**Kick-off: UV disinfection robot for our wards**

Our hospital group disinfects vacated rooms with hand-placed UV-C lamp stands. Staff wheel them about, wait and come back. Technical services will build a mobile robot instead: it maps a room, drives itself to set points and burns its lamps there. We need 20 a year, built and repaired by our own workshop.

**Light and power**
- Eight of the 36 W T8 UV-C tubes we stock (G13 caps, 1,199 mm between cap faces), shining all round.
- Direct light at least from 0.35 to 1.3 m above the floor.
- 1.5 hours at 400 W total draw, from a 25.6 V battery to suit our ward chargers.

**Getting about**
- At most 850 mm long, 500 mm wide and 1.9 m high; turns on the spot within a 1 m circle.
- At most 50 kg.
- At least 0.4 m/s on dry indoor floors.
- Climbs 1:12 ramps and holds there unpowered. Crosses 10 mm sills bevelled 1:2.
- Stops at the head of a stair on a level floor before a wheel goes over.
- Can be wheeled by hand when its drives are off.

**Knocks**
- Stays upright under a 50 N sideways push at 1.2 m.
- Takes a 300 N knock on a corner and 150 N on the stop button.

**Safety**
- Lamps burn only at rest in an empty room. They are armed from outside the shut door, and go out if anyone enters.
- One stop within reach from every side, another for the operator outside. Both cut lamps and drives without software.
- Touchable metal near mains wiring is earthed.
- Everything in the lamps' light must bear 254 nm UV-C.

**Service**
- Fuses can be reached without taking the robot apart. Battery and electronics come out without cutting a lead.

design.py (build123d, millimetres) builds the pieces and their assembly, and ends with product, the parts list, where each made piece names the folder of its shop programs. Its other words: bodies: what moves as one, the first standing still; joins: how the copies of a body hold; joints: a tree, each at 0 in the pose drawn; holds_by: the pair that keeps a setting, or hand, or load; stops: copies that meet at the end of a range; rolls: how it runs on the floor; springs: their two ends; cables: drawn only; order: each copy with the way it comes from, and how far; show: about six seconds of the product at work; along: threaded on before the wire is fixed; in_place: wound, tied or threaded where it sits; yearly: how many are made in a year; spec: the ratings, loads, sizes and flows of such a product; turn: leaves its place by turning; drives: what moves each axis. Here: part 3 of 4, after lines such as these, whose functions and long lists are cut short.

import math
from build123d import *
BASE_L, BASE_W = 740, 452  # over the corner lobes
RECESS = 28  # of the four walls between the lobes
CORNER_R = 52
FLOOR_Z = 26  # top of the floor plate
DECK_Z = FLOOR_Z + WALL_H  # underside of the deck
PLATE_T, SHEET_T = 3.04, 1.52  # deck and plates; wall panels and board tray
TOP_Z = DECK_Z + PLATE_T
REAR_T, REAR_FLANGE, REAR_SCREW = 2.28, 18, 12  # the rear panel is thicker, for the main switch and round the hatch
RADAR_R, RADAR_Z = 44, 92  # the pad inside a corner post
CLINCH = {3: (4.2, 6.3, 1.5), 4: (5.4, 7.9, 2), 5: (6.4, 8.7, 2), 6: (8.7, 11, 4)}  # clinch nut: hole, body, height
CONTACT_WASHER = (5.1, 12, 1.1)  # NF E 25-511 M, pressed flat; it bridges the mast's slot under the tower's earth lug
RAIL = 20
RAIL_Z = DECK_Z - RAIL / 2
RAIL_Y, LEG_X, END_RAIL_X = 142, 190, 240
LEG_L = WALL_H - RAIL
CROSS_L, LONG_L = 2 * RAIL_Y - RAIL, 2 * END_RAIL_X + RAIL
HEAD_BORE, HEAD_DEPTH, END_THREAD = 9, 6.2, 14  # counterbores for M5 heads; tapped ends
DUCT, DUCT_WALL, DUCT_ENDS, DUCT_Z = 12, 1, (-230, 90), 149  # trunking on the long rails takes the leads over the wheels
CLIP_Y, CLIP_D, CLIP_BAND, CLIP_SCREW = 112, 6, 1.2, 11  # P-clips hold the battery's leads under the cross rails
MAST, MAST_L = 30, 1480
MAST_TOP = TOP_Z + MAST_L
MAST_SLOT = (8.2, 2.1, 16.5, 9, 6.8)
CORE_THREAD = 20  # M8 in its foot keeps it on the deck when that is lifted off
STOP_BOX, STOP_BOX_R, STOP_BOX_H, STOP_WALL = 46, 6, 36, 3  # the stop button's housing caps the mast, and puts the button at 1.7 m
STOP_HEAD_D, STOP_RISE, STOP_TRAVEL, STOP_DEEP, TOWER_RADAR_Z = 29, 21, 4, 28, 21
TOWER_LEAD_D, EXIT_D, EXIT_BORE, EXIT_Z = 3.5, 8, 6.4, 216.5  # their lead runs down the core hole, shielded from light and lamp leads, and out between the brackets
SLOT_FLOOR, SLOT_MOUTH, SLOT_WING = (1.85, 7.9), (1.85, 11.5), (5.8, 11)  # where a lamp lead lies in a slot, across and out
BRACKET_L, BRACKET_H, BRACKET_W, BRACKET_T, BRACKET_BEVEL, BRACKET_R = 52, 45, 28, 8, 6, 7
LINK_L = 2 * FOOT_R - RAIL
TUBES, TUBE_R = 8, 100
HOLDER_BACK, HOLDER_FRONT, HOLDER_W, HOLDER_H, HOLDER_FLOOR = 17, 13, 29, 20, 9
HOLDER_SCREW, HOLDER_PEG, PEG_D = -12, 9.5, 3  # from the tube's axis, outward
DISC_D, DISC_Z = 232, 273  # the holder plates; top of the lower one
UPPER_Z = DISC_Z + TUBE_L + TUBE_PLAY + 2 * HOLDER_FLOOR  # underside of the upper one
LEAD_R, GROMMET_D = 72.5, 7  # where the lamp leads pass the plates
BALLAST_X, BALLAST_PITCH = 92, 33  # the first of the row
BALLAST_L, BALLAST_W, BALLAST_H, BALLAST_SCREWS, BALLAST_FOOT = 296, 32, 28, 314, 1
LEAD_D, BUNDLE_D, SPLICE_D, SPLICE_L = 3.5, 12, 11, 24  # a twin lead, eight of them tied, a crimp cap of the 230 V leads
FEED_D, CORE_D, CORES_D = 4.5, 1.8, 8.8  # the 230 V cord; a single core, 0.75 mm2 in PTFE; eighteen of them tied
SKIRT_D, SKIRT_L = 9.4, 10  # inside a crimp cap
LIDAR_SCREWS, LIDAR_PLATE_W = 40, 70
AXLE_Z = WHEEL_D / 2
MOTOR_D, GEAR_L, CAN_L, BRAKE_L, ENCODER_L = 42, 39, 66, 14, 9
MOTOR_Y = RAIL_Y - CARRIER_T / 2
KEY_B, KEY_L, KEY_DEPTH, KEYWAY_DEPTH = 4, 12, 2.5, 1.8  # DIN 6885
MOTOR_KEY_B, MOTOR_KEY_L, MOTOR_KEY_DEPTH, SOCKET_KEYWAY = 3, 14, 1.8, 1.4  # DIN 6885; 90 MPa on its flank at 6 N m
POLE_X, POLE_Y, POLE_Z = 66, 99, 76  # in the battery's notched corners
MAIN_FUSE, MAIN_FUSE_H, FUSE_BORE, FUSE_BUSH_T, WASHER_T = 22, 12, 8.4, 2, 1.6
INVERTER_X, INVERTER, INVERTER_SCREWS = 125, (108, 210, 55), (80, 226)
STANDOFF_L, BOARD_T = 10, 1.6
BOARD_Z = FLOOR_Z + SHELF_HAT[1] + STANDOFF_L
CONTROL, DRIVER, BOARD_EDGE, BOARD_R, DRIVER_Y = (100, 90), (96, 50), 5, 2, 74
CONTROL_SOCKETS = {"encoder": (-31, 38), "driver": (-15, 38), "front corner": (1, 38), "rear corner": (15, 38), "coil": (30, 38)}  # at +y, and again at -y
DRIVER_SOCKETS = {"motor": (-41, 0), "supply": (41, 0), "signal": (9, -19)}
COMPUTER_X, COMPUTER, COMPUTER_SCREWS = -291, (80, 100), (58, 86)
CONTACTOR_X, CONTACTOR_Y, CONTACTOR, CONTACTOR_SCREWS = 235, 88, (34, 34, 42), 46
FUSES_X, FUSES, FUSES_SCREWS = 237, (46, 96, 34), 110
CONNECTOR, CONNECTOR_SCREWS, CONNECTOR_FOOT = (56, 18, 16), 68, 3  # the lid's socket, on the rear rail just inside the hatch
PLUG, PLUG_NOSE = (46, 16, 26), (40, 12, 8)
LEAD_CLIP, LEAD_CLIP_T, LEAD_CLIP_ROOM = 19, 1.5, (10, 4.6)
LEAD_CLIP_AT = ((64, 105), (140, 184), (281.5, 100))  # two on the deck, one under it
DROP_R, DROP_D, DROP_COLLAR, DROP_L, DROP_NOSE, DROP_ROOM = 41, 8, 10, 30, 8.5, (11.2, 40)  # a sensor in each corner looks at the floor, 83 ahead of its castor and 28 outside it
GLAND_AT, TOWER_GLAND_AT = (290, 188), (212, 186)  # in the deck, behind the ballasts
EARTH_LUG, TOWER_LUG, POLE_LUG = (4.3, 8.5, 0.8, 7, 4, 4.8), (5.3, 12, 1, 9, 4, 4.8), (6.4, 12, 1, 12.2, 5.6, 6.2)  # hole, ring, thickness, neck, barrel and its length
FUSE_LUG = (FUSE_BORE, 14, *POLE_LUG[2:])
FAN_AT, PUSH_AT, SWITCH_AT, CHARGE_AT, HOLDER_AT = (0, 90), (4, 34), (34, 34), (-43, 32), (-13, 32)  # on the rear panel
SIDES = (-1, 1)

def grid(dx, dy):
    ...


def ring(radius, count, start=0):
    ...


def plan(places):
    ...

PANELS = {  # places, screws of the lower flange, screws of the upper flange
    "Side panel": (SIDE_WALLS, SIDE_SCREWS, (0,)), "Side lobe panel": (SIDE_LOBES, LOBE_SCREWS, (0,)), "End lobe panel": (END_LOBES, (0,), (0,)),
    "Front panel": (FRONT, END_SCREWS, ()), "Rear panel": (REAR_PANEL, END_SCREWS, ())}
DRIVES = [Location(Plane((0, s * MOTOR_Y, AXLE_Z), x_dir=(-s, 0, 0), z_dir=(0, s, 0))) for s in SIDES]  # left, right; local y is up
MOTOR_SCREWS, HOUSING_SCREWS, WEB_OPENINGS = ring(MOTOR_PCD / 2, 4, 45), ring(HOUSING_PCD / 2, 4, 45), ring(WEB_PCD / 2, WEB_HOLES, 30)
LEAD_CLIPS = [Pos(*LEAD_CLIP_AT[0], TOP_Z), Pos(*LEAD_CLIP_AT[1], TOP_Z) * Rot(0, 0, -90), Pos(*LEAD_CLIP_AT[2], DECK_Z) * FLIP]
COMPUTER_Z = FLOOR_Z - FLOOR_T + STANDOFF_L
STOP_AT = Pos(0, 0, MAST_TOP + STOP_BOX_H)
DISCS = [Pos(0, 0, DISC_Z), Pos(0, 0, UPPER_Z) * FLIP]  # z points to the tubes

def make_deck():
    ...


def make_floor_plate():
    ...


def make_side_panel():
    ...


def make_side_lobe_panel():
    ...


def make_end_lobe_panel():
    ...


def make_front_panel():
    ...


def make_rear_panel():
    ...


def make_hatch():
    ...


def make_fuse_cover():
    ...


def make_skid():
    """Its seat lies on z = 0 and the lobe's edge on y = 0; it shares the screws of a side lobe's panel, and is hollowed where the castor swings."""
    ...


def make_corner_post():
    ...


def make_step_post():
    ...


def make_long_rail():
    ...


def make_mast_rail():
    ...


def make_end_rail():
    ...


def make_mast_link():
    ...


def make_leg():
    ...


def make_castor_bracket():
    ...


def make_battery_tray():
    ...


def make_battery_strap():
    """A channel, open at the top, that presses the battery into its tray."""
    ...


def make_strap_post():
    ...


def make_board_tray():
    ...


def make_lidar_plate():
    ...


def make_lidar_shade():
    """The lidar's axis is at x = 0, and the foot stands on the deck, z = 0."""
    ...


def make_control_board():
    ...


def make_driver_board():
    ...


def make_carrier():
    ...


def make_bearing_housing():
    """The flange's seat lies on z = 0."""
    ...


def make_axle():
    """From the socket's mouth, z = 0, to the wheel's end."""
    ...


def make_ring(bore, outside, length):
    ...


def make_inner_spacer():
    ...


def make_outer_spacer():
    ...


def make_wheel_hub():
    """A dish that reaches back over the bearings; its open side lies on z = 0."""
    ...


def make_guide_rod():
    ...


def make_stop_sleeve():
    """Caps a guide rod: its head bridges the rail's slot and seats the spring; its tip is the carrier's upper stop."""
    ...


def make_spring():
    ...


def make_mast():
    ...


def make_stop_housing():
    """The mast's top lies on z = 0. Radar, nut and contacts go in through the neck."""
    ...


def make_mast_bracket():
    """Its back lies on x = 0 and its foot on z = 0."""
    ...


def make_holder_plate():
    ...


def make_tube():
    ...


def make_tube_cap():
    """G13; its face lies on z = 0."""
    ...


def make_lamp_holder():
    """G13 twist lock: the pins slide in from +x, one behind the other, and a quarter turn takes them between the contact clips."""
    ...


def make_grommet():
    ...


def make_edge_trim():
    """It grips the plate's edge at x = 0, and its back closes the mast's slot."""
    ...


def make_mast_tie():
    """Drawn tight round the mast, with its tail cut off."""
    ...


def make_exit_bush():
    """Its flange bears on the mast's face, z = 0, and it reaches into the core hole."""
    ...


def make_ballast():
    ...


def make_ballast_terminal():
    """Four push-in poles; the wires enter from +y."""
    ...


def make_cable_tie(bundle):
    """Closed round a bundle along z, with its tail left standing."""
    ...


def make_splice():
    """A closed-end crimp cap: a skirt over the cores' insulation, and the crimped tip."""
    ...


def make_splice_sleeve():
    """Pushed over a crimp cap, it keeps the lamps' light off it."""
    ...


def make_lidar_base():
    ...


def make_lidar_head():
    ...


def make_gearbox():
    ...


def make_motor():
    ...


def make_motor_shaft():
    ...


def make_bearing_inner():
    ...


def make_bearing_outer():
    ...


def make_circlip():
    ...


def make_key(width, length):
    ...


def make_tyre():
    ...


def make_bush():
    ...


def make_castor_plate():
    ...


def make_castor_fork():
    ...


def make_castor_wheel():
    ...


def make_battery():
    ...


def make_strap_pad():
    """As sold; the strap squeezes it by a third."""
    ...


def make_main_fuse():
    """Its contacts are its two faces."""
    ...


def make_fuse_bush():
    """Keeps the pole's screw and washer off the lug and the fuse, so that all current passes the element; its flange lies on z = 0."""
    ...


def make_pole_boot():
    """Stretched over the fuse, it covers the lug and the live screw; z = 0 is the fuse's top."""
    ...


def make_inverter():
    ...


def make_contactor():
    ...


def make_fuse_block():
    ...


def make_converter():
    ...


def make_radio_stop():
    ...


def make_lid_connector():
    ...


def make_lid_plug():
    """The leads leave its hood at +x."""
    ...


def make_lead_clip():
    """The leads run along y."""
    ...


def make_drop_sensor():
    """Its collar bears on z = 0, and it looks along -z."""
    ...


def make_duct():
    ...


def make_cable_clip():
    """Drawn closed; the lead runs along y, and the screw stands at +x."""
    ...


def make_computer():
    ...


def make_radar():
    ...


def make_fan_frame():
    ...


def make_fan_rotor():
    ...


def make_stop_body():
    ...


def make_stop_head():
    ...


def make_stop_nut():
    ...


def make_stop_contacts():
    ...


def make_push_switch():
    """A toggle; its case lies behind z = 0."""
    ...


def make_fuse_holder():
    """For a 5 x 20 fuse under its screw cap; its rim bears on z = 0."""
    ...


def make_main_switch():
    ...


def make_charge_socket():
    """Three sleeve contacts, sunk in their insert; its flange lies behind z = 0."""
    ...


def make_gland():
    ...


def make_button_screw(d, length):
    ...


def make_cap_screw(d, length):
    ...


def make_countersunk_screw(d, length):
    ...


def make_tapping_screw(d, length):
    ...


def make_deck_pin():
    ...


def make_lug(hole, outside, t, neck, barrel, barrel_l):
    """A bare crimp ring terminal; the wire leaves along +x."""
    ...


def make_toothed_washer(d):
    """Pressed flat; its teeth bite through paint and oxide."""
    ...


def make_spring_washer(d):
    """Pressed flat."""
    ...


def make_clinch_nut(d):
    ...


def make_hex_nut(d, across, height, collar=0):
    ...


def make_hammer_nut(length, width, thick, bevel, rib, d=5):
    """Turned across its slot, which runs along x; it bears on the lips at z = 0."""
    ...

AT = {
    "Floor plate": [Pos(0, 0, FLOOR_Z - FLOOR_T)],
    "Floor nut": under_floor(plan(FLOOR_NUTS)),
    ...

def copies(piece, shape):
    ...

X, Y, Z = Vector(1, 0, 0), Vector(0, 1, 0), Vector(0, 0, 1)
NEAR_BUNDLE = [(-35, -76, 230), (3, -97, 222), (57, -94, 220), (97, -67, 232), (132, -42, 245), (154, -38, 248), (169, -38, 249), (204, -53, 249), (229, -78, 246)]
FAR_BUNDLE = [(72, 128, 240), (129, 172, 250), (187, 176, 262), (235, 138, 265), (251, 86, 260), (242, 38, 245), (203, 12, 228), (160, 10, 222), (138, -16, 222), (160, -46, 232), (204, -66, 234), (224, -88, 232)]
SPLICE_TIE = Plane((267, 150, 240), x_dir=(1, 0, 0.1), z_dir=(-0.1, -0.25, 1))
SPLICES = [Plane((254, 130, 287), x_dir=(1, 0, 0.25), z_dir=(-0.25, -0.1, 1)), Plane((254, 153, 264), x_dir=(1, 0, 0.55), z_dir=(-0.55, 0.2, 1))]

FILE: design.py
TIED = sorted(plan(ring(CORE_D, 6, 30) + ring((CORES_D - CORE_D) / 2, 12, 15)))
# Terminals under the deck
FUSES_TOP, FUSES_FRONT, FUSES_BACK = FLOOR_Z + FUSES[2], FUSES_X - FUSES[0] / 2, FUSES_X + FUSES[0] / 2
REAR_X = BASE_L / 2 - RECESS - SHEET_T + REAR_T
SWITCH_BACK, SOCKET_BACK, SOCKET_Z = REAR_X - REAR_T - 44, REAR_X - REAR_T - 12, FLOOR_Z + CHARGE_AT[1]
PORT_X, PORT_Z = COMPUTER_X + COMPUTER[0] / 2 - 9, COMPUTER_Z + BOARD_T + 15
INVERTER_END, CONTACT_Z = INVERTER[1] / 2, FLOOR_Z + CONTACTOR[2] + 4
CONNECTOR_X, PLUG_X, PLUG_SIDE = END_RAIL_X + RAIL / 2 + 10, END_RAIL_X + RAIL / 2 + CONNECTOR[2] + PLUG[2] / 2, PLUG[0] / 2
CLIPPED, POLES_Z, EARTH_POLE = LEAD_CLIP_T + LEAD_CLIP_ROOM[1] / 2, TOP_Z + 12, 9  # a lead in its clip; the ballasts' poles, the outer two of the far four for earth
DUCT_Y, CLIP_Z = RAIL_Y + (RAIL + DUCT) / 2, DECK_Z - RAIL - CLIP_D / 2 - CLIP_BAND
# The feed's middle line: from the lid's plug through a clip under the deck, up the gland and round to the tie
FEED = [((PLUG_X + 6, PLUG_SIDE, RAIL_Z), Y), ((LEAD_CLIP_AT[2][0] + 2.5, LEAD_CLIP_AT[2][1] - 6, DECK_Z - CLIPPED), Y), ((LEAD_CLIP_AT[2][0] + 2.5, LEAD_CLIP_AT[2][1] + 6, DECK_Z - CLIPPED), Y),
        (287, 142, 143), ((GLAND_AT[0], GLAND_AT[1] - 17, 133), Y), ((*GLAND_AT, 150), Z), ((*GLAND_AT, TOP_Z + 22), Z), (306, 184, 212), (334, 158, 226), (326, 124, 232), (292, 134, 218)]


def loose(*points):
    """A slack run: each point, or (point, direction), with the direction in which the cable passes it."""
    spots = [Vector(p[0] if len(p) == 2 else p) for p in [p if isinstance(p, tuple) else tuple(p) for p in points]]
    given = [p[1] if isinstance(p, tuple) and len(p) == 2 else None for p in points]
    chords = [(b - a).normalized() for a, b in zip(spots, spots[1:])]
    return [(spot, (chords[max(k - 1, 0)] + chords[min(k, len(chords) - 1)] if way is None else way).normalized()) for k, (spot, way) in enumerate(zip(spots, given))]


def dressed(d, *corners):
    """Straight runs from corner to corner, bent at a little over three diameters."""
    spots = [Vector(p) for p in corners]
    ways = [(b - a).normalized() for a, b in zip(spots, spots[1:])]
    route = [(spots[0], ways[0])]
    for spot, a, b in zip(spots[1:], ways, ways[1:]):
        reach = 3.2 * d * math.tan(math.radians(a.get_angle(b)) / 2)
        route += [(spot - a * reach, a), (spot + b * reach, b)]
    return route + [(spots[-1], ways[-1])]


def cable(d, finish, route, start="base"):
    return {"d": d, "finish": finish, "through": [["base" if k else start, list(spot), list(way)] for k, (spot, way) in enumerate(route)]}


def wire(d, colour, *corners, start="base"):
    return cable(d, f"{colour} plastic", dressed(d, *corners), start)


def strand(bundle, k):
    """The k-th of the eight leads in a bundle: one in the middle, seven round it."""
    r, a = (BUNDLE_D - LEAD_D) / 2 * (k > 0), 2 * math.pi * k / 7
    return [(spot + (way.cross(Z).normalized() * math.cos(a) + way.cross(Z).cross(way).normalized() * math.sin(a)) * r, way) for spot, way in loose(*bundle)]


def lamp_lead(tube, upper):
    """From one end of a tube through its plate, down the mast if it is the upper one, along a bundle and into the tube's ballast."""
    out = Vector(math.cos(2 * math.pi * tube / TUBES), math.sin(2 * math.pi * tube / TUBES), 0)
    near, k = tube >= TUBES / 2, tube % 4
    s, (z, away) = -1 if near else 1, (UPPER_Z, Z) if upper else (DISC_Z, -Z)
    route = [(out * (TUBE_R - HOLDER_BACK) + Z * z - away * 14, -out), (out * LEAD_R + Z * z - away * 2, away), (out * LEAD_R + Z * z + away * 7, away)]
    if upper:
        deep, hand = k % 2, s if k < 2 else -s  # two lie on the slot's floor, and two behind its lips
        slot, lying = (Vector(hand * x, s * y, 0) for x, y in ((SLOT_FLOOR, SLOT_FLOOR) if deep else (SLOT_MOUTH, SLOT_WING)))
        mouth, beyond = Vector(slot.X, s * 23, 0), 7 * deep  # a deep one goes in above the other, and comes out below it
        route += [(out * LEAD_R + mouth) / 2 + Y * s * 4 + Z * (z + (43, 52, 41, 54)[k]), (mouth + X * hand + Z * (z + 26 + 1.6 * beyond), -X * hand / 3 - Y * s - Z), (slot + Z * (z - 1 + beyond), -Z), (lying + Z * (z - 28), -Z),
                  (lying + Z * (DISC_Z + 24), -Z), (slot + Z * (DISC_Z - 4 - beyond), -Z), mouth + Z * (DISC_Z - 32 - beyond), (slot.X - 6, s * 52, 228 - 0.6 * beyond)]
    first = (1 if upper else k) if near else 0
    route += strand(NEAR_BUNDLE if near else FAR_BUNDLE, 2 * k + upper)[first:]
    x = BALLAST_X + (TUBES - 1 - tube if near else tube + 4) * BALLAST_PITCH + (6 if upper else -6)
    tie = route[-1][0]
    end = Vector(x, -BALLAST_L / 2, POLES_Z)
    route += [(tie.X + 0.3 * (x - tie.X) + 16, -128 - 5 * upper, 238 - 3 * k - 6 * (not near)), (x + 0.16 * (tie.X - x) + 6, -170 - 3 * upper, 203), (end - Y * 11 + Z * 1, Y), (end, Y)]
    return cable(LEAD_D, "white plastic", loose(*route))


def spliced(k, side):
    """The way of the k-th live (-1) or neutral (1) core through the tie into its cap."""
    (x, y), cap = [spot for spot in TIED if spot[1] * side > 0][k], SPLICES[side > 0]
    gathered, tied = SPLICE_TIE.from_local_coords((2 * x, 2 * y, -12)), SPLICE_TIE.from_local_coords((x, y))
    return gathered, (tied, SPLICE_TIE.z_dir), *[(cap.from_local_coords((x, y - side * CORE_D, z)), cap.z_dir) for z in (0, SKIRT_L)]


def mains_core(k, side):
    """From a pole at a ballast's far end up into its cap."""
    x, end = BALLAST_X + k * BALLAST_PITCH + 3 * side, spliced(k, side)
    reach = end[1][0].X - x
    rise = [(x + 0.1 * reach, 172 + 2 * side, 194), (x + 0.5 * reach, 164 + 5 * side, 216 - 3 * k)]
    return cable(CORE_D, "white plastic", loose(((x, BALLAST_L / 2, POLES_Z), Y), *rise[:1 if abs(reach) < 50 else 2], *end))


def earth_pole(k, side, arriving=False):
    """One of the k-th ballast's two earth poles, which are joined to its case inside."""
    return (BALLAST_X + k * BALLAST_PITCH + side * EARTH_POLE, BALLAST_L / 2, POLES_Z), -Y if arriving else Y


def earth_link(k):
    """From the k-th ballast to the next."""
    middle = (BALLAST_X + (k + 0.5) * BALLAST_PITCH, BALLAST_L / 2 + 9, POLES_Z - 2)
    return cable(CORE_D, "green plastic", loose(earth_pole(k, 1), (middle, X), earth_pole(k + 1, -1, True)))


def tower_lead():
    """Seven cores from the stop button and the tower's radar: down the mast's core, over the deck, through a gland and to the lid's plug."""
    clipped = lambda k, dx=0, way=1: [((LEAD_CLIPS[k] * Pos(dx, y * way, CLIPPED)).position, (LEAD_CLIPS[k] * Pos(0, way)).position - LEAD_CLIPS[k].position) for y in (-6, 6)]
    core, out = (TOWER_LEAD_D - MAST_SLOT[4]) / 2, EXIT_Z - 1.1
    down = dressed(TOWER_LEAD_D, (core, 0, STOP_AT.position.Z - STOP_DEEP), (core, 0, out), (MAST / 2 + 4, 0, out))
    return cable(TOWER_LEAD_D, "white plastic", loose(
        *down, (44, 8, 208), (61, 45, 183), *clipped(0), (68, 152, 166), (92, 182, 166), *clipped(1), (174, 184, 180), ((TOWER_GLAND_AT[0] - 14, TOWER_GLAND_AT[1], 199), X),
        ((*TOWER_GLAND_AT, 185), -Z), ((*TOWER_GLAND_AT, 151), -Z), ((TOWER_GLAND_AT[0] + 15, TOWER_GLAND_AT[1], 136), X), (266, 168, 139), *clipped(2, -2.5), ((PLUG_X - 4, PLUG_SIDE, RAIL_Z), -Y)))


def feed_core(k):
    """The feed's live (-1), earth (0) or neutral (1) core, beside its middle line."""
    route, across = [], -X
    for spot, way in loose(*FEED, SPLICE_TIE.origin)[:-1]:
        across = (across - way * across.dot(way)).normalized()
        route.append((spot + across.rotate(Axis((0, 0, 0), way), 120 * k) * 0.6 * CORE_D, way))
    return route


def barrel(place, lug, beyond=0):
    """Where a wire leaves a lug, or so far on."""
    return tuple((place * Pos(lug[3] + lug[5] + beyond, 0, lug[4] / 2)).position)


def lug_end(place, lug, arriving=False):
    """The point and the direction with which a slack lead leaves a lug, or arrives at it."""
    start = Vector(barrel(place, lug))
    return start, (Vector(barrel(place, lug, 1)) - start) * (-1 if arriving else 1)


def ducted(s, dy, x, z):
    """A lead's corners through the trunking of one side, from the front to where it drops out behind, at x, down to z."""
    y = s * (DUCT_Y + dy)
    return (DUCT_ENDS[0] - 35, y, DUCT_Z), (x, y, DUCT_Z), (x, y, z)


def down_to(board_y, spot, z, side=1):
    """The last two corners of a lead that comes down onto a socket of a board."""
    x, y = INVERTER_X + spot[0], board_y + side * spot[1]
    return (x, y, z), (x, y, BOARD_Z + BOARD_T)


def side_cables(s, carrier):
    """The leads that the left and the right side each have."""
    plug, driver = (s * (MOTOR_Y - GEAR_L - CAN_L - BRAKE_L / 2), AXLE_Z + MOTOR_D / 2 + 3), s * DRIVER_Y
    radar = Vector(BASE_L / 2 - CORNER_R, BASE_W / 2 - CORNER_R) + Vector(1, 1).normalized() * (RADAR_R - 6)
    supply_x, supply_y = DRIVER_SOCKETS["supply"]
    front_x, rear_x = (INVERTER_X + CONTROL_SOCKETS[name][0] for name in ("front corner", "rear corner"))
    return [
        wire(5, "black", (-5, *plug), (-5, plug[0], 130), *down_to(driver, DRIVER_SOCKETS["motor"], 130), start=carrier),
        wire(3.5, "grey", (5, *plug), (5, plug[0], 122), *down_to(0, CONTROL_SOCKETS["encoder"], 122, s), start=carrier),
        wire(2.8, "grey", *down_to(0, CONTROL_SOCKETS["driver"], 122, s)[::-1], *down_to(driver, DRIVER_SOCKETS["signal"], 122)),
        wire(3.5, "blue", (CONTACTOR_X + 12, s * CONTACTOR_Y, FLOOR_Z + CONTACTOR[2]), (CONTACTOR_X + 12, s * CONTACTOR_Y, 134), *down_to(0, CONTROL_SOCKETS["coil"], 134, s)),
        wire(3, "grey", (-radar.X, s * radar.Y, FLOOR_Z + RADAR_Z), (-310, s * 166, FLOOR_Z + RADAR_Z), *ducted(s, 2.5, front_x, 129), *down_to(0, CONTROL_SOCKETS["front corner"], 129, s)),
        wire(3, "grey", (radar.X, s * radar.Y, FLOOR_Z + RADAR_Z), (302, s * DUCT_Y, FLOOR_Z + RADAR_Z), (rear_x, s * DUCT_Y, 129), *down_to(0, CONTROL_SOCKETS["rear corner"], 129, s)),
        wire(3, "red", (CONTACTOR_X + 2 * s, -CONTACTOR_Y - 9, CONTACT_Z), (CONTACTOR_X + 2 * s, -CONTACTOR_Y - 9, 126 + 2 * s), *down_to(driver, (supply_x, supply_y - 2), 126 + 2 * s)),
        wire(3, "black", (FUSES_X - 18, s * 35, FUSES_TOP), (FUSES_X - 18, s * 35, 119), *down_to(driver, (supply_x, supply_y + 2), 119))]


def drop_lead(corner):
    """From a drop sensor up to the plug of the radar above it, where it joins the corner's four-core lead."""
    spot = lambda r, z: (corner * Rot(0, 0, 45) * Pos(r, 0, z)).position
    return cable(2.5, "black plastic", loose((spot(DROP_R, DROP_L), Z), spot(DROP_R - 14, RADAR_Z - 24), (spot(RADAR_R - 6, RADAR_Z - 7), spot(1, 0) - spot(0, 0))))


AT["Cable tie"] = [Location(Plane(spot, x_dir=way.cross(Z).cross(way), z_dir=way)) * Rot(0, 0, lean)
                   for bundle, ties in ((NEAR_BUNDLE, ((1, -10), (2, -5), (5, 0), (6, 10), (7, -5), (8, -35))), (FAR_BUNDLE, ((4, 20), (7, 0))))
                   for k, lean in ties for spot, way in [loose(*bundle)[k]]]
AT["Splice"] = [Location(cap) for cap in SPLICES]
AT["Splice sleeve"] = [Location(cap) for cap in SPLICES]
AT["Splice tie"] = [Location(SPLICE_TIE) * Rot(0, 0, -20)]


if __name__ == "__main__":
    assembly = Compound(children=[
        *copies("Floor plate", make_floor_plate()),  # Floor plate
        *copies("Floor nut", make_clinch_nut(4)),  # Floor nut
        *copies("Deck", make_deck()),  # Deck
        *copies("Deck nut", make_clinch_nut(4)),  # Deck nut
        *copies("Deck pin", make_deck_pin()),  # Deck pin
        *copies("Deck screw", make_countersunk_screw(3, 8)),  # Deck screw
        *copies("Fuse cover", make_fuse_cover()),  # Fuse cover
        *copies("Lidar shade", make_lidar_shade()),  # Lidar shade
        *copies("Cover washer", make_toothed_washer(4)),  # Cover washer
        *copies("Cover screw", make_button_screw(4, 10)),  # Cover screw
        *copies("Side panel", make_side_panel()),  # Side panel

        *copies("Side lobe panel", make_side_lobe_panel()),  # Side lobe panel
        *copies("End lobe panel", make_end_lobe_panel()),  # End lobe panel
        *copies("Front panel", make_front_panel()),  # Front panel
        *copies("Rear panel", make_rear_panel()),  # Rear panel
        *copies("Lower panel nut", make_clinch_nut(3)),  # Lower panel nut
        *copies("Upper panel nut", make_clinch_nut(3)),  # Upper panel nut
        *copies("Panel washer", make_toothed_washer(3)),  # Panel washer
        *copies("Panel screw", make_button_screw(3, 10)),  # Panel screw
        *copies("Skid", make_skid()),  # Skid
        *copies("Skid washer", make_ring(3.2, 7, 0.5)),  # Skid washer
        *copies("Skid screw", make_button_screw(3, 16)),  # Skid screw
        *copies("Hatch", make_hatch()),  # Hatch
        *copies("Hatch nut", make_clinch_nut(3)),  # Hatch nut
        *copies("Hatch washer", make_toothed_washer(3)),  # Hatch washer
        *copies("Hatch screw", make_button_screw(3, 8)),  # Hatch screw
        *copies("Corner post", make_corner_post()),  # Corner post
        *copies("Step post", make_step_post()),  # Step post
        *copies("Post screw", make_tapping_screw(3.5, 25)),  # Post screw
        *copies("Radar", make_radar()),  # Radar
        *copies("Leg", make_leg()),  # Leg
        *copies("Leg washer", make_toothed_washer(5)),  # Leg washer
        *copies("Leg screw", make_button_screw(5, 16)),  # Leg screw
        *copies("Long rail", make_long_rail()),  # Long rail
        *copies("Mast rail", make_mast_rail()),  # Mast rail
        *copies("End rail", make_end_rail()),  # End rail
        *copies("Mast link", make_mast_link()),  # Mast link
        *copies("Link screw", make_cap_screw(5, 25)),  # Link screw
        *copies("Rail screw", make_cap_screw(5, 25)),  # Rail screw
        *copies("Frame screw", make_cap_screw(5, 25)),  # Frame screw
        *copies("Foot nut", make_hammer_nut(10, 5.8, 3.1, 1, 1.3)),  # Foot nut
        *copies("Cable duct", make_duct()),  # Cable duct
        *copies("Cable clip", make_cable_clip()),  # Cable clip
        *copies("Clip screw", make_button_screw(4, 8)),  # Clip screw
        *copies("Clip nut", make_hammer_nut(10, 5.8, 3.1, 1, 1.3, 4)),  # Clip nut
        *copies("Castor bracket", make_castor_bracket()),  # Castor bracket
        *copies("Bracket foot nut", make_clinch_nut(5)),  # Bracket foot nut
        *copies("Bracket foot screw", make_button_screw(5, 10)),  # Bracket foot screw
        *copies("Castor nut", make_clinch_nut(6)),  # Castor nut
        *copies("Castor screw", make_button_screw(6, 10)),  # Castor screw
        *copies("Castor plate", make_castor_plate()),  # Castor plate
        *copies("Castor fork", make_castor_fork()),  # Castor fork
        *copies("Castor wheel", make_castor_wheel()),  # Castor wheel
        *copies("Carrier", make_carrier()),  # Carrier
        *copies("Bush", make_bush()),  # Bush
        *copies("Guide rod", make_guide_rod()),  # Guide rod
        *copies("Rod screw", make_button_screw(5, 16)),  # Rod screw
        *copies("Spring", make_spring()),  # Spring
        *copies("Stop sleeve", make_stop_sleeve()),  # Stop sleeve
        *copies("Gearbox", make_gearbox()),  # Gearbox
        *copies("Motor", make_motor()),  # Motor
        *copies("Motor shaft", make_motor_shaft()),  # Motor shaft
        *copies("Motor screw", make_cap_screw(4, 12)),  # Motor screw
        *copies("Motor key", make_key(MOTOR_KEY_B, MOTOR_KEY_L)),  # Motor key
        *copies("Axle", make_axle()),  # Axle
        *copies("Bearing housing", make_bearing_housing()),  # Bearing housing
        *copies("Housing screw", make_cap_screw(4, 16)),  # Housing screw
        *copies("Bearing inner ring", make_bearing_inner()),  # Bearing inner ring
        *copies("Bearing outer ring", make_bearing_outer()),  # Bearing outer ring
        *copies("Inner spacer", make_inner_spacer()),  # Inner spacer
        *copies("Outer spacer", make_outer_spacer()),  # Outer spacer
        *copies("Circlip", make_circlip()),  # Circlip
        *copies("Key", make_key(KEY_B, KEY_L)),  # Key
        *copies("Wheel hub", make_wheel_hub()),  # Wheel hub
        *copies("Tyre", make_tyre()),  # Tyre
        *copies("Wheel washer", make_ring(5.3, 20, 1.2)),  # Wheel washer
        *copies("Wheel screw", make_button_screw(5, 10)),  # Wheel screw
        *copies("Battery tray", make_battery_tray()),  # Battery tray
        *copies("Battery tray screw", make_button_screw(4, 10)),  # Battery tray screw
        *copies("Battery", make_battery()),  # Battery
        *copies("Main fuse", make_main_fuse()),  # Main fuse
        *copies("Fuse lug", make_lug(*FUSE_LUG)),  # Fuse lug
        *copies("Fuse bush", make_fuse_bush()),  # Fuse bush
        *copies("Fuse washer", make_ring(6.4, 12, WASHER_T)),  # Fuse washer
        *copies("Pole boot", make_pole_boot()),  # Pole boot
        *copies("Pole lug", make_lug(*POLE_LUG)),  # Pole lug
        *copies("Strap pad", make_strap_pad()),  # Strap pad
        *copies("Plus screw", make_button_screw(6, 25)),  # Plus screw
        *copies("Minus screw", make_button_screw(6, 10)),  # Minus screw
        *copies("Battery strap", make_battery_strap()),  # Battery strap
        *copies("Strap screw", make_button_screw(5, 12)),  # Strap screw
        *copies("Strap post", make_strap_post()),  # Strap post
        *copies("Strap post screw", make_button_screw(5, 16)),  # Strap post screw
        *copies("Inverter", make_inverter()),  # Inverter
        *copies("Contactor", make_contactor()),  # Contactor
        *copies("Fuse block", make_fuse_block()),  # Fuse block
        *copies("Converter", make_converter()),  # Converter
        *copies("Radio stop", make_radio_stop()),  # Radio stop
        *copies("Lid connector", make_lid_connector()),  # Lid connector
        *copies("Lid plug", make_lid_plug()),  # Lid plug
        *copies("Connector screw", make_button_screw(4, 8)),  # Connector screw
        *copies("Connector nut", make_hammer_nut(10, 5.8, 3.1, 1, 1.3, 4)),  # Connector nut
        *copies("Lead clip", make_lead_clip()),  # Lead clip
        *copies("Drop sensor", make_drop_sensor()),  # Drop sensor
        *copies("Sensor nut", make_hex_nut(DROP_D, 13, 3)),  # Sensor nut
        *copies("Unit screw", make_button_screw(4, 10)),  # Unit screw
        *copies("Earth washer", make_toothed_washer(4)),  # Earth washer
        *copies("Earth tag", make_lug(*EARTH_LUG)),  # Earth tag
        *copies("Earth spring washer", make_spring_washer(4)),  # Earth spring washer
        *copies("Earth screw", make_button_screw(4, 10)),  # Earth screw
        *copies("Board tray", make_board_tray()),  # Board tray
        *copies("Tray screw", make_button_screw(4, 10)),  # Tray screw
        *copies("Board standoff", make_ring(3, CLINCH[3][0], STANDOFF_L)),  # Board standoff
        *copies("Control board", make_control_board()),  # Control board
        *copies("Driver board", make_driver_board()),  # Driver board
        *copies("Board screw", make_button_screw(3, 8)),  # Board screw
        *copies("Computer standoff", make_ring(3, CLINCH[3][0], STANDOFF_L)),  # Computer standoff
        *copies("Computer", make_computer()),  # Computer
        *copies("Computer screw", make_button_screw(3, 8)),  # Computer screw
        *copies("Fan frame", make_fan_frame()),  # Fan frame
        *copies("Fan rotor", make_fan_rotor()),  # Fan rotor
        *copies("Fan screw", make_button_screw(4, 12)),  # Fan screw
        *copies("Fan nut", make_hex_nut(4, 7, 3.2, 1.8)),  # Fan nut
        *copies("Main switch", make_main_switch()),  # Main switch
        *copies("Switch nut", make_hex_nut(22, 27, 4)),  # Switch nut
        *copies("Charge socket", make_charge_socket()),  # Charge socket
        *copies("Socket nut", make_hex_nut(16, 18, 2)),  # Socket nut
        *copies("Fuse holder", make_fuse_holder()),  # Fuse holder
        *copies("Fuse holder nut", make_hex_nut(12, 15, 3)),  # Fuse holder nut
        *copies("Push switch", make_push_switch()),  # Push switch
        *copies("Push switch nut", make_hex_nut(6, 8, 1.6)),  # Push switch nut
        *copies("Gland", make_gland()),  # Gland
        *copies("Gland nut", make_hex_nut(12, 15, 2.8)),  # Gland nut
        *copies("Lidar plate", make_lidar_plate()),  # Lidar plate
        *copies("Lidar base", make_lidar_base()),  # Lidar base
        *copies("Lidar head", make_lidar_head()),  # Lidar head
        *copies("Lidar screw", make_button_screw(3, 8)),  # Lidar screw
        *copies("Lidar plate screw", make_button_screw(5, 8)),  # Lidar plate screw
        *copies("Lidar plate nut", make_hammer_nut(10, 5.8, 3.1, 1, 1.3)),  # Lidar plate nut
        *copies("Mast", make_mast()),  # Mast
        *copies("Core screw", make_button_screw(8, 20)),  # Core screw
        *copies("Stop housing", make_stop_housing()),  # Stop housing
        *copies("Stop housing screw", make_button_screw(5, 16)),  # Stop housing screw
        *copies("Stop housing nut", make_hammer_nut(16, 7.8, 4.2, 1.8, 1.6)),  # Stop housing nut
        *copies("Stop body", make_stop_body()),  # Stop body
        *copies("Stop head", make_stop_head()),  # Stop head
        *copies("Stop nut", make_stop_nut()),  # Stop nut
        *copies("Stop contacts", make_stop_contacts()),  # Stop contacts
        *copies("Tower radar", make_radar()),  # Tower radar
        *copies("Exit bush", make_exit_bush()),  # Exit bush
        *copies("Mast tie", make_mast_tie()),  # Mast tie
        *copies("Tower earth nut", make_hammer_nut(16, 7.8, 4.2, 1.8, 1.6)),  # Tower earth nut
        *copies("Tower earth washer", make_ring(*CONTACT_WASHER)),  # Tower earth washer
        *copies("Tower earth tag", make_lug(*TOWER_LUG)),  # Tower earth tag
        *copies("Tower spring washer", make_spring_washer(5)),  # Tower spring washer
        *copies("Tower earth screw", make_button_screw(5, 10)),  # Tower earth screw
        *copies("Mast bracket", make_mast_bracket()),  # Mast bracket
        *copies("Mast screw", make_button_screw(5, 16)),  # Mast screw
        *copies("Mast nut", make_hammer_nut(16, 7.8, 4.2, 1.8, 1.6)),  # Mast nut
        *copies("Foot screw", make_button_screw(5, 16)),  # Foot screw
        *copies("Holder plate", make_holder_plate()),  # Holder plate
        *copies("Plate screw", make_button_screw(5, 20)),  # Plate screw
        *copies("Plate nut", make_hex_nut(5, 8, 4.7, 1.5)),  # Plate nut
        *copies("Grommet", make_grommet()),  # Grommet
        *copies("Edge trim", make_edge_trim()),  # Edge trim
        *copies("Lamp holder", make_lamp_holder()),  # Lamp holder
        *copies("Holder screw", make_button_screw(3, 10)),  # Holder screw
        *copies("Tube", make_tube()),  # Tube
        *copies("Tube cap", make_tube_cap()),  # Tube cap
        *copies("Ballast", make_ballast()),  # Ballast
        *copies("Ballast terminal", make_ballast_terminal()),  # Ballast terminal
        *copies("Ballast washer", make_toothed_washer(4)),  # Ballast washer
        *copies("Ballast screw", make_button_screw(4, 8)),  # Ballast screw
        *copies("Cable tie", make_cable_tie(BUNDLE_D)),  # Cable tie
        *copies("Splice sleeve", make_splice_sleeve()),  # Splice sleeve
        *copies("Splice", make_splice()),  # Splice
        *copies("Splice tie", make_cable_tie(CORES_D)),  # Splice tie
    ])


# ---------------------------------------------------------------- product
def named(piece, lot=0, lots=1):
    """The names of a piece's copies, or of one of so many equal lots of them."""
    count = len(AT[piece]) // lots
    return [f"{piece}-{lot * count + k + 1}" for k in range(count)]


def place_of(copy):
    piece, _, number = copy.rpartition("-")
    return AT[piece][int(number) - 1]


def way(place, local=(0, 0, 1)):
    return [round(v, 6) + 0 for v in (place * Pos(*local)).position - place.position]


def put(names, travel, local=(0, 0, 1)):
    """Steps of the order: each copy comes in from its own +z, or from another way of its own."""
    steps = {}
    for name in names:
        steps.setdefault(tuple(way(place_of(name), local)), []).append(name)
    return [{"put": lot, "from": list(side), "travel": travel} for side, lot in steps.items()]


def group(name, steps, side, travel):
    return [{"group": name, "steps": steps}, {"put": ["@" + name], "from": list(side), "travel": travel}]


def shared(many, few, how):
    """Joins: each of the few takes its equal share of the many."""
    return [[name, few[k * len(few) // len(many)], how] for k, name in enumerate(many)]


def panel_nuts(piece, which):
    """Each clinch nut of the lower (1) or the upper (2) flanges with its panel."""
    return list(zip(named(piece), [panel for name, row in PANELS.items() for panel in named(name) for _ in row[which]]))


def made(material, finish):
    return {"material": material, "finish": finish}


def bought(name, material, finish, grams, *threads):
    return {"bought": name, "material": material, "finish": finish, "grams": grams, **({"threads": list(threads)} if threads else {})}


def thread(d, pitch, z0, z1, at=(0, 0), male=False):
    return {"male": male, "d": d, "pitch": pitch, "from": [*at, z0], "to": [*at, z1]}


def end_threads(length):
    return [{"male": False, "d": 5, "pitch": 0.8, "from": [s * length / 2, 0, 0], "to": [s * (length / 2 - END_THREAD), 0, 0]} for s in SIDES]


BACK = (0, 0, -1)
GREEN, GREY = "#4fae12 paint", "#8d99a0 plastic"
SHEET, BAR, PROFILE, STEEL, THIN_STEEL = "aluminium 5052-H32", "aluminium 6061-T6", "aluminium 6063-T6", "mild steel S235", "steel DC01"
MOTOR = "planetary gear motor 42 mm, 24 V 50 W, 36:1, 83 rpm, 3 N m at 1.9 A, 6 N m at 3.5 A, with keyed shaft, Hall encoder and spring-applied brake 0.12 N m, 24 V 5 W"
CASTOR = "swivel castor, top plate 60 x 60, 50 x 20 rubber, offset 18, 40 kg"
LIDAR = "360 degree laser scanner 76 x 41, 12 m, 5 V 2.5 W, with its motor"
TUBE = "UV-C germicidal tube lamp T8 G13, 36 W, 254 nm, ozone-free"
BALLAST = "electronic ballast for one T8 tube, 230 V 36 W, with looping earth terminals"
FAN_UNIT = "axial fan 60 x 60 x 25, 24 V, 38 m3/h"
STOP = "low emergency stop button for a keyed 16 mm hole in a panel of 1 to 3.5 mm, 29 mm head, 21 high, twist release, 2 NC"
LID_PLUG = "touch-proof latching plug and socket on a foot, 3 mains poles with leading earth, 250 V 16 A, and 7 signal poles behind a barrier"
RADAR = "5 V 0.4 W, whose output is high only while it runs and sees neither movement nor breathing"
RAIL_NUT = bought("hammer nut with a spring leaf that keeps its place, for profile 20, slot 6, M4, steel", "mild steel", "zinc steel", 1.1, thread(4, 0.7, 1.3, -3.1))
SMALL_NUT = bought("hammer nut with a spring leaf that keeps its place, for profile 20, slot 6, M5, steel", "mild steel", "zinc steel", 1, thread(5, 0.8, 1.3, -3.1))
LARGE_NUT = bought("hammer nut with a spring leaf that keeps its place, for profile 30, slot 8, M5, steel", "mild steel", "zinc steel", 3.3, thread(5, 0.8, 1.6, -4.2))

MADE = {
    "Deck": made(SHEET, GREEN), "Fuse cover": made(SHEET, GREEN), **{name: made(THIN_STEEL, GREEN) for name in PANELS},
    "Corner post": made("ASA", GREY), "Step post": made("ASA", GREY), "Skid": made("ASA", "black plastic"), "Stop housing": made("ASA", "yellow plastic"), "Hatch": made(THIN_STEEL, GREEN),
    "Floor plate": made(STEEL, "black paint"), **{name: made(STEEL, "zinc steel") for name in ("Castor bracket", "Battery tray", "Battery strap")},
    "Long rail": made(PROFILE, "aluminium"), "Mast": {**made(PROFILE, "aluminium"), "threads": [thread(8, 1.25, 0, CORE_THREAD)]},
    **{name: {**made(PROFILE, "aluminium"), "threads": end_threads(length)} for name, length in (("Mast rail", CROSS_L), ("End rail", CROSS_L), ("Mast link", LINK_L), ("Leg", LEG_L))},
    "Mast bracket": made(BAR, "aluminium"), "Strap post": made(BAR, "aluminium"), "Holder plate": made(SHEET, "polished aluminium"),
    **{name: made(SHEET, "aluminium") for name in ("Board tray", "Lidar plate", "Lidar shade")},
    "Carrier": made(BAR, "aluminium"), "Bearing housing": made(BAR, "aluminium"), "Wheel hub": made("aluminium 7075-T6", "aluminium"),
    "Axle": made("steel C45", "steel"), "Inner spacer": made("stainless steel 303", "stainless steel"), "Outer spacer": made("stainless steel 303", "stainless steel"),
    "Guide rod": made("hardened shaft steel", "steel"), "Stop sleeve": made(BAR, "aluminium"), "Spring": made("spring steel", "zinc steel"),
    "Control board": made("FR4", "green"), "Driver board": made("FR4", "green"),
}
STANDARD = {
    "CLINCH M3": ("Lower panel nut", "Upper panel nut", "Hatch nut"), "CLINCH M4": ("Floor nut", "Deck nut"), "CLINCH M5": ("Bracket foot nut",), "CLINCH M6": ("Castor nut",),
    "STANDOFF M3x10": ("Board standoff", "Computer standoff"), "ISO10511 M4": ("Fan nut",), "ISO7040 M5": ("Plate nut",), "ISO7089 M3": ("Skid washer",), "ISO7089 M6": ("Fuse washer",),
    "ISO10642 M3x8": ("Deck screw",), "TAPPING 3.5x25": ("Post screw",),
    "ISO7380 M3x8": ("Board screw", "Computer screw", "Lidar screw", "Hatch screw"), "ISO7380 M3x10": ("Panel screw", "Holder screw"), "ISO7380 M3x16": ("Skid screw",),
    "ISO7380 M4x8": ("Ballast screw", "Clip screw", "Connector screw"), "ISO7380 M4x10": ("Earth screw", "Cover screw", "Unit screw", "Tray screw", "Battery tray screw"), "ISO7380 M4x12": ("Fan screw",),
    "ISO7380 M5x8": ("Lidar plate screw",), "ISO7380 M5x10": ("Bracket foot screw", "Wheel screw", "Tower earth screw"), "ISO7380 M5x12": ("Strap screw",),
    "ISO7380 M5x16": ("Leg screw", "Rod screw", "Strap post screw", "Mast screw", "Foot screw", "Stop housing screw"), "ISO7380 M5x20": ("Plate screw",),
    "ISO7380 M6x10": ("Castor screw", "Minus screw"), "ISO7380 M6x25": ("Plus screw",), "ISO7380 M8x20": ("Core screw",),
    "ISO4762 M4x12": ("Motor screw",), "ISO4762 M4x16": ("Housing screw",), "ISO4762 M5x25": ("Link screw", "Rail screw", "Frame screw"),
    "BEARING 6001": ("Bearing inner ring", "Bearing outer ring"),
}
BRIGHT = ("Deck screw", "Cover screw", "Panel screw", "Hatch screw", "Leg screw", "Foot screw", "Mast screw", "Plate screw", "Holder screw", "Ballast screw", "Earth screw", "Tower earth screw", "Plus screw", "Minus screw")
UNITS = {
    "Gearbox": bought(MOTOR, "steel and zinc", "steel", 290, *[thread(4, 0.7, 0, -8, p) for p in plan(MOTOR_SCREWS)]),
    "Motor": bought(MOTOR, "zinc steel", "grey zinc steel", 470),
    "Motor shaft": bought(MOTOR, "steel C45", "steel", 10),
    "Motor key": bought("parallel key DIN6885 A 3 x 3 x 14, steel C45", "steel C45", "bright steel", 0.9),
    "Circlip": bought("bore circlip DIN 472 28 x 1.2, groove 29.4 x 1.3", "spring steel", "blackened spring steel", 1.8),
    "Key": bought("parallel key DIN6885 A 4 x 4 x 12, steel C45", "steel C45", "bright steel", 1.4),
    "Tyre": bought("polyurethane tyre band 125 x 105 x 28, 85 Shore A", "TPU", "#26282a rubber", 115),
    "Wheel washer": bought("large or penny washer M5, 20 x 1.2, zinc steel", "mild steel", "zinc steel", 2.8),
    "Bush": bought("flanged composite bush 10 x 12 x 12, flange 18", "mild steel strip with sintered bronze and PTFE lining", "tin-plated steel", 4.2),
    "Castor plate": bought(CASTOR, "zinc steel", "zinc steel", 86), "Castor fork": bought(CASTOR, "zinc steel", "zinc steel", 93), "Castor wheel": bought(CASTOR, "rubber", "grey", 33),
    "Foot nut": SMALL_NUT, "Lidar plate nut": SMALL_NUT,
    "Clip nut": RAIL_NUT, "Connector nut": RAIL_NUT,
    "Lead clip": bought("self-adhesive cable clip 19 x 19, for leads of 10 x 4.6, UV-stable nylon", "pa66", "black nylon", 0.9),
    "Cable clip": bought("nylon P-clip 6 mm, 10 wide, M4, black", "pa6", "black plastic", 0.65),
    "Cable duct": bought("self-adhesive mini trunking 12 x 12 with its lid, 320 long", "PVC", "light grey plastic", 20),
    "Mast nut": LARGE_NUT, "Tower earth nut": LARGE_NUT, "Stop housing nut": LARGE_NUT,
    "Exit bush": bought("nylon cable bush for an 8 mm hole, 8 x 6.4 x 12, flange 11", "pa66", "black nylon", 0.35),
    "Edge trim": bought("self-adhesive silicone edge trim for 3 mm sheet, 20 long", "silicone", "white rubber", 0.45),
    "Mast tie": {**bought("cable tie 2.5 x 160, ETFE, which bears the UV-C, 80 N", "ETFE", "white plastic", 0.7), "flexible": True},
    **{name: bought("serrated lock washer M4, DIN 6798 A", "spring steel", "zinc steel", 0.13) for name in ("Ballast washer", "Earth washer", "Cover washer")},
    **{name: bought("serrated lock washer M3, DIN 6798 A", "spring steel", "zinc steel", 0.05) for name in ("Panel washer", "Hatch washer")},
    "Leg washer": bought("serrated lock washer M5, DIN 6798 A", "spring steel", "zinc steel", 0.24),
    "Tower earth washer": bought("serrated contact washer M5 with earthing points, NF E 25-511 M, 5.1 x 12 x 1.1", "spring steel", "zinc steel", 0.8),
    "Earth spring washer": bought("spring lock washer M4, DIN 127 B, 4.1 x 7.6 x 0.9", "spring steel", "zinc steel", 0.2),
    "Tower spring washer": bought("spring lock washer M5, DIN 127 B, 5.1 x 9.2 x 1.2", "spring steel", "zinc steel", 0.4),
    "Deck pin": bought("weld pin 5 x 6, ISO 13918 UT, aluminium AlMg3", SHEET, "aluminium", 0.35),
    "Strap pad": bought("self-adhesive EPDM foam strip 20 x 3", "foam", "black foam", 0.5),
    "Tube": bought(TUBE, "glass", "#dcfbff glass", 165), "Tube cap": bought(TUBE, "aluminium", "aluminium", 6),
    "Lamp holder": bought("G13 twist-lock lamp holder with a spring clip for each pin, 250 V 2 A, UV-stable", "PBT-GF30 V0", "white plastic", 13, thread(3, 0.5, 0, 8, (HOLDER_SCREW, 0))),
    "Grommet": bought("silicone grommet for a 7 mm hole, 7 x 4, 3 mm panel", "silicone", "white rubber", 0.3),
    "Ballast": bought(BALLAST, "steel", "#dfe6ea paint", 240), "Ballast terminal": bought(BALLAST, "PA6 V0", "dark grey plastic", 5),
    **{name: {**bought("cable tie 2.5 x 100, ETFE, which bears the UV-C, 80 N", "ETFE", "white plastic", 0.45), "flexible": True} for name in ("Cable tie", "Splice tie")},
    "Splice": bought("insulated closed-end splice connector, crimped, for 4 to 9 mm2 of cores, 300 V 30 A", "PA6 V0", "white plastic", 2),
    "Splice sleeve": bought("white silicone end cap, 11 inside, 13 outside, 25 long", "silicone", "white rubber", 1.2),
    "Lidar base": bought(LIDAR, "ABS", "black plastic", 120, *[thread(3, 0.5, 0, 7, p) for p in plan(grid(LIDAR_SCREWS, LIDAR_SCREWS))]),
    "Lidar head": bought(LIDAR, "PC", "#14161c plastic", 70),
    "Radar": bought(f"presence radar sensor 24 GHz, {RADAR}", "ABS", "black plastic", 4),
    "Tower radar": bought(f"all-round presence radar sensor 5.8 GHz, {RADAR}", "ABS", "black plastic", 4),
    "Battery": bought("LiFePO4 battery 25.6 V 30 Ah with protection board (BMS), thermistor and handle", "ABS", "#1f3f8f plastic", 7000, *[thread(6, 1, POLE_Z, POLE_Z - 12, (POLE_X, s * POLE_Y)) for s in SIDES]),
    "Main fuse": bought("battery terminal fuse 58 V 40 A", "ceramic", "red plastic", 25),
    "Fuse bush": bought("insulating shoulder bush for an M6 screw in a terminal fuse, 8.2 x 12, flange 14 x 2", "phenolic laminate", "brown plastic", 0.8),
    "Pole boot": bought("insulating boot for a battery terminal fuse", "rubber EPDM", "red rubber", 4),
    "Fuse holder": bought("panel fuse holder M12, 11 across its flats, with a 5 x 20 fuse, 5 A", "PA6 V0", "black plastic", 6, thread(12, 1, 0, -12, male=True)),
    "Fuse holder nut": bought("panel nut M12 x 1", "brass", "nickel", 2, thread(12, 1, 0, 3)),
    "Push switch": bought("miniature changeover toggle switch with a short throw, for a 6 mm hole, 30 V 4 A", "zinc alloy", "nickel", 5, thread(6, 0.75, 0, 8, male=True)),
    "Push switch nut": bought("panel nut M6 x 0.75", "brass", "nickel", 0.4, thread(6, 0.75, 0, 1.6)),
    "Radio stop": bought("radio emergency stop receiver, 24 V 1 W, two safety contacts that open also when the link is lost, an arming contact and a door contact; sold with its hand transmitter, which has the arming key, and a wireless door switch", "ABS", "yellow plastic", 70),
    "Lid connector": bought(LID_PLUG, "PA6 V0", "black plastic", 25), "Lid plug": bought(LID_PLUG, "PA6 V0", "grey plastic", 25),
    "Drop sensor": bought("infrared reflex sensor M8, set to 50 mm, 5 V 0.1 W, whose output is high while it sees the floor", "brass", "nickel", 9, thread(DROP_D, 1, 0, -DROP_NOSE, male=True)),
    "Sensor nut": bought("sensor nut M8 x 1", "brass", "nickel", 2.4, thread(DROP_D, 1, 0, 3)),
    "Main switch": bought("rotary battery main switch 48 V 50 A, for a keyed 22 mm hole", "PA6 V0", "red plastic", 95, thread(22, 1.5, 0, 11 - REAR_T, male=True)),
    "Switch nut": bought("panel nut M22 x 1.5", "brass", "nickel", 8, thread(22, 1.5, 0, 4)),
    "Fuse block": bought("blade fuse block, 6 ways with minus bus, 32 V 100 A", "PBT-GF30 V0", "black plastic", 210),
    "Contactor": bought("contactor with two poles and an auxiliary contact, 25 A at 48 V DC or 250 V AC, coil 24 V 2 W", "PBT-GF30 V0", "black plastic", 130),
    "Inverter": bought("sine inverter 24 V to 230 V, 500 W, with soft start, remote input, insulation monitor and thermal cut-out", "aluminium", "#30343a paint", 1500),
    "Converter": bought("DC converter 24 V to 5 V 5 A, potted", "aluminium", "aluminium", 75),
    "Computer": bought("single-board computer with heat sink and wireless LAN, 5 V 10 W", "FR4", "black plastic", 150),
    "Earth tag": bought("bare crimp lug M4, 1.5 mm2, earth", "copper", "tin", 0.7), "Tower earth tag": bought("bare crimp lug M5 with a 12 mm ring, 1.5 mm2, earth", "copper", "tin", 1.3),
    "Pole lug": bought("bare crimp lug M6, 6 mm2", "copper", "tin", 1.9), "Fuse lug": bought("bare crimp lug M8, 6 mm2", "copper", "tin", 2),
    "Fan frame": bought(FAN_UNIT, "pbt, glass-filled", "black plastic", 38), "Fan rotor": bought(FAN_UNIT, "pbt, glass-filled", "dark grey plastic", 26),
    "Stop body": bought(STOP, "pa6", "yellow plastic", 5, thread(16, 1, -10, 0.4 - STOP_WALL, male=True)), "Stop head": bought(STOP, "pa6", "red plastic", 6),
    "Stop nut": bought(STOP, "pa6", "grey plastic", 1.5, thread(16, 1, -STOP_WALL, -STOP_WALL - 4)), "Stop contacts": bought(STOP, "pa6", "grey plastic", 7),
    "Charge socket": bought("round 16 mm panel socket with two flats and 3 sunk sleeve contacts, 125 V, 7 A", "zinc alloy", "nickel", 14, thread(16, 1, 0, 11.5, male=True)),
    "Socket nut": bought("panel nut M16 x 1", "brass", "nickel", 1.4, thread(16, 1, 0, 2)),
    "Gland": bought("brass gland M12 x 1.5 that clamps a cord of 3 to 6.5 mm", "brass", "nickel", 15, thread(12, 1.5, 0, -7, male=True)),
    "Gland nut": bought("gland locknut M12 x 1.5", "brass", "nickel", 1.8, thread(12, 1.5, 0, 2.8)),
}

HANDS = ("left", "right")
CASTOR_NAMES = [f"{end} {hand}" for end in ("front", "rear") for hand in HANDS]
ON_CARRIER = ("Carrier", "Bush", "Gearbox", "Motor", "Motor screw", "Bearing housing", "Housing screw", "Bearing outer ring", "Outer spacer", "Circlip")
ON_WHEEL = ("Axle", "Wheel hub", "Tyre", "Motor shaft", "Motor key", "Bearing inner ring", "Inner spacer", "Key", "Wheel washer", "Wheel screw")
PANEL_NUTS = panel_nuts("Lower panel nut", 1) + panel_nuts("Upper panel nut", 2)


def castor_order(k):
    own = lambda piece: named(piece, k, 4)
    return group(f"{CASTOR_NAMES[k]} castor", [
        {"put": own("Castor bracket")}, *put(own("Castor nut") + own("Bracket foot nut"), 5),
        {"put": own("Castor plate") + own("Castor fork") + own("Castor wheel"), "from": [0, 0, -1], "travel": 50},
        *put(own("Castor screw"), 60)], Z, 30)


def drive_order(k):
    own, hand = lambda piece: named(piece, k, 2), HANDS[k]
    out, bearings = Vector(way(DRIVES[k])), list(zip(own("Bearing inner ring"), own("Bearing outer ring")))
    motor = [{"put": own("Gearbox") + own("Motor") + own("Motor shaft")}, *put(own("Motor key"), 5)]
    housing = [{"put": own("Bearing housing")}, *put(bearings[1], 35, BACK), *put(own("Outer spacer"), 30, BACK), *put(own("Inner spacer")[:1], 30, BACK), *put(bearings[0], 25, BACK),
               *put(own("Circlip"), 15, BACK), *put(own("Axle"), 50, BACK)]
    return group(f"{hand} drive", [
        {"put": own("Carrier")}, *put(own("Bush"), 14), *group(f"{hand} motor", motor, -out, 28), *put(own("Motor screw"), 35),
        *group(f"{hand} bearings", housing, out, 22), *put(own("Housing screw"), 20), *put(own("Inner spacer")[1:], 20), *put(own("Key"), 5),
        *group(f"{hand} tyre and hub", [{"put": own("Wheel hub")}, *put(own("Tyre"), 30, BACK)], out, 35), *put(own("Wheel washer"), 5), *put(own("Wheel screw"), 12)], Z, 40)


def guide_order(k):
    """A rod with its cap and spring; held by the cap, it is pressed home with 30 N and screwed to the floor, which shuts the spring in."""
    own = lambda piece: named(piece, k, 4)
    return group(f"guide {k + 1}", [{"put": own("Guide rod")}, *put(own("Stop sleeve"), 30, BACK), *put(own("Spring"), 112, BACK)], Z, 75) + put(own("Rod screw"), 18)


def panel_order(panel):
    steps = [{"put": [panel]}, *put([nut for nut, owner in PANEL_NUTS if owner == panel], 4)]
    if panel == "Rear panel-1":
        steps += [*put(named("Hatch nut"), 4), *put(["Main switch-1", "Charge socket-1", "Push switch-1"], 30, BACK), *put(["Switch nut-1", "Socket nut-1", "Push switch nut-1", "Fuse holder-1"], 32), *put(["Fuse holder nut-1"], 30)]
    return group(panel.lower().replace("-", " "), steps, way(place_of(panel), (0, -1, 0)), 60)


def plate_order(k):
    """The slot nuts, then a holder plate with its lamp holders and its brackets, slid down the mast."""
    own, brackets = lambda piece: named(piece, k, 2), named("Mast bracket", 2 + k, 4)
    steps = [{"put": own("Holder plate")}, *put(own("Grommet"), 6), *put(own("Edge trim"), 6, (-1, 0, 0)),
             *put(own("Lamp holder"), 5), *put(own("Holder screw"), 10), *put(brackets, 5), *put(own("Plate screw"), 22), *put(own("Plate nut"), 12)]
    slid = MAST_TOP + BRACKET_H + HOLDER_H - DISCS[k].position.Z
    return [{"put": named("Mast nut", 2 + k, 4), "from": [0, 0, 1], "travel": slid}, *group(f"{('lower', 'upper')[k]} plate", steps, Z, slid), *put(named("Mast screw", 2 + k, 4), 18)]


EARTH_STACK = ("Earth washer", "Earth tag", "Earth spring washer", "Earth screw")
FRAME_ORDER = [
    {"put": ["Mast rail-1"]}, *put(named("Mast link"), 10, (1, 0, 0)), *put(named("Link screw", 0, 2), 30),
    {"put": named("Foot nut")[1::2], "from": [1, 0, 0], "travel": 55}, {"put": ["Mast rail-2"], "from": [1, 0, 0], "travel": 10}, *put(named("Link screw", 1, 2), 30),
    {"put": named("Foot nut")[::2], "from": [0, 1, 0], "travel": 140},
    {"put": ["Long rail-1"], "from": [0, 1, 0], "travel": 10}, {"put": named("End rail"), "from": [0, -1, 0], "travel": 10}, *put(named("Rail screw", 0, 2), 30),
    {"put": named("Lidar plate nut"), "from": [0, -1, 0], "travel": 160}, {"put": named("Clip nut") + named("Connector nut"), "from": [0, -1, 0], "travel": 240},
    {"put": ["Long rail-2"], "from": [0, -1, 0], "travel": 10}, *put(named("Rail screw", 1, 2), 30), *put(named("Cable clip") + ["Lid connector-1"], 10), *put(named("Clip screw") + named("Connector screw"), 10),
    *[{"put": [duct], "from": [0, s, 0], "travel": 10} for s, duct in zip(SIDES, named("Cable duct"))],
    *group("scanner", [{"put": ["Lidar plate-1"]}, *put(["Lidar base-1", "Lidar head-1"], 10), *put(named("Lidar screw"), 10)], -Z, 45), *put(named("Lidar plate screw"), 10)]
MAST_ORDER = [
    {"put": ["Mast-1"]}, {"put": ["Tower earth nut-1"], "from": [0, 0, -1], "travel": 60}, {"put": named("Mast nut", 0, 2), "from": [0, 0, -1], "travel": 35},
    *put(named("Mast bracket", 0, 2), 10, (1, 0, 0)), *put(named("Mast screw", 0, 2), 18), *put(["Exit bush-1"], 14),
    *[step for piece in ("Tower earth washer", "Tower earth tag", "Tower spring washer", "Tower earth screw") for step in put(named(piece), 12)]]
DECK_ORDER = [
    {"put": ["Deck-1"]}, *put(named("Deck pin"), 4), *put(named("Deck nut"), 4), *put(named("Gland") + named("Lead clip"), 10), *put(named("Gland nut"), 10),
    *[step for piece in EARTH_STACK for step in put(named(piece)[1:], 12)], *group("mast", MAST_ORDER, Z, 10), *put(["Core screw-1"], 22)]
STOP_ORDER = [
    {"put": ["Stop housing-1"]}, {"put": ["Tower radar-1"], "path": [[17, 0, 0], [0, 0, -55]]},
    *put(["Stop body-1", "Stop head-1"], 20), *put(["Stop nut-1"], 55, BACK), *put(["Stop contacts-1"], 55, BACK)]
HATCH_ORDER = [
    {"put": ["Hatch-1"]}, *put(["Fan frame-1", "Fan rotor-1"], 20), *put(named("Fan nut")[:2], 12, (-1, 0, 0)), *put(named("Fan nut")[2:], 12, (1, 0, 0)), *put(named("Fan screw"), 14)]

product = {
    "name": "UV-C disinfection mobile robot",
    "yearly": 20,
    "pieces": {**{name: {"folder": name.lower().replace(" ", "_"), **piece} for name, piece in MADE.items()},
               **{name: {"bought": standard, **({"finish": "zinc steel"} if name in BRIGHT else {})} for standard, names in STANDARD.items() for name in names}, **UNITS},
    "bodies": {
        "base": ["Floor plate-1"],
        **{f"{hand} carrier": [c for piece in ON_CARRIER for c in named(piece, k, 2)] for k, hand in enumerate(HANDS)},
        **{f"{hand} wheel": [c for piece in ON_WHEEL for c in named(piece, k, 2)] for k, hand in enumerate(HANDS)},
        **{f"{name} fork": named("Castor fork", k, 4) for k, name in enumerate(CASTOR_NAMES)},
        **{f"{name} roller": named("Castor wheel", k, 4) for k, name in enumerate(CASTOR_NAMES)},
        "lidar head": ["Lidar head-1"], "fan rotor": ["Fan rotor-1"], "stop button": ["Stop head-1"]},
    # The screws of the drive units and of the tower's metal joints are set with medium threadlocker, which is not listed
    # Skid screws and stop housing screws pass through ASA: they go in dry, locked by a nylon patch to DIN 267-28
    # Aluminium tape, which is not listed either, covers the outer faces of the step posts, and the tops of the skids where they stand out, against the UV-C
    "joins": [
        *shared(named("Floor nut") + named("Computer standoff"), ["Floor plate-1"], "press"), *shared(named("Deck nut"), ["Deck-1"], "press"),
        *[[nut, panel, "press"] for nut, panel in PANEL_NUTS], *shared(named("Hatch nut"), ["Rear panel-1"], "press"), *shared(named("Board standoff"), ["Board tray-1"], "press"),
        *shared(named("Castor nut"), named("Castor bracket"), "press"), *shared(named("Bracket foot nut"), named("Castor bracket"), "press"),
        *shared(named("Bush"), named("Carrier"), "press"), *shared(named("Bearing inner ring"), named("Axle"), "press"),
        *shared(named("Circlip"), named("Bearing housing"), "snap"), *shared(named("Tyre"), named("Wheel hub"), "glue"), *shared(named("Radar"), named("Corner post"), "glue"),
        *[["Deck-1", pin, "weld"] for pin in named("Deck pin")], *shared(named("Strap pad"), named("Battery strap"), "glue"), ["Exit bush-1", "Mast-1", "press"],
        ["Tower radar-1", "Stop housing-1", "glue"], *shared(named("Lead clip"), ["Deck-1"], "glue"), *shared(named("Edge trim"), named("Holder plate"), "glue"), *shared(named("Mast tie"), ["Mast-1"], "tie"),
        *shared(named("Stop sleeve"), named("Guide rod"), "glue"), *shared(named("Cable duct"), named("Long rail")[::-1], "glue"), ["Pole boot-1", "Main fuse-1", "press"], *shared(named("Splice sleeve"), named("Splice"), "press"),
        *shared(named("Tube cap"), named("Tube"), "glue"), *shared(named("Tube cap")[::2], named("Lamp holder", 0, 2), "clamp"), *shared(named("Tube cap")[1::2], [f"Lamp holder-{TUBES + -k % TUBES + 1}" for k in range(TUBES)], "clamp")],
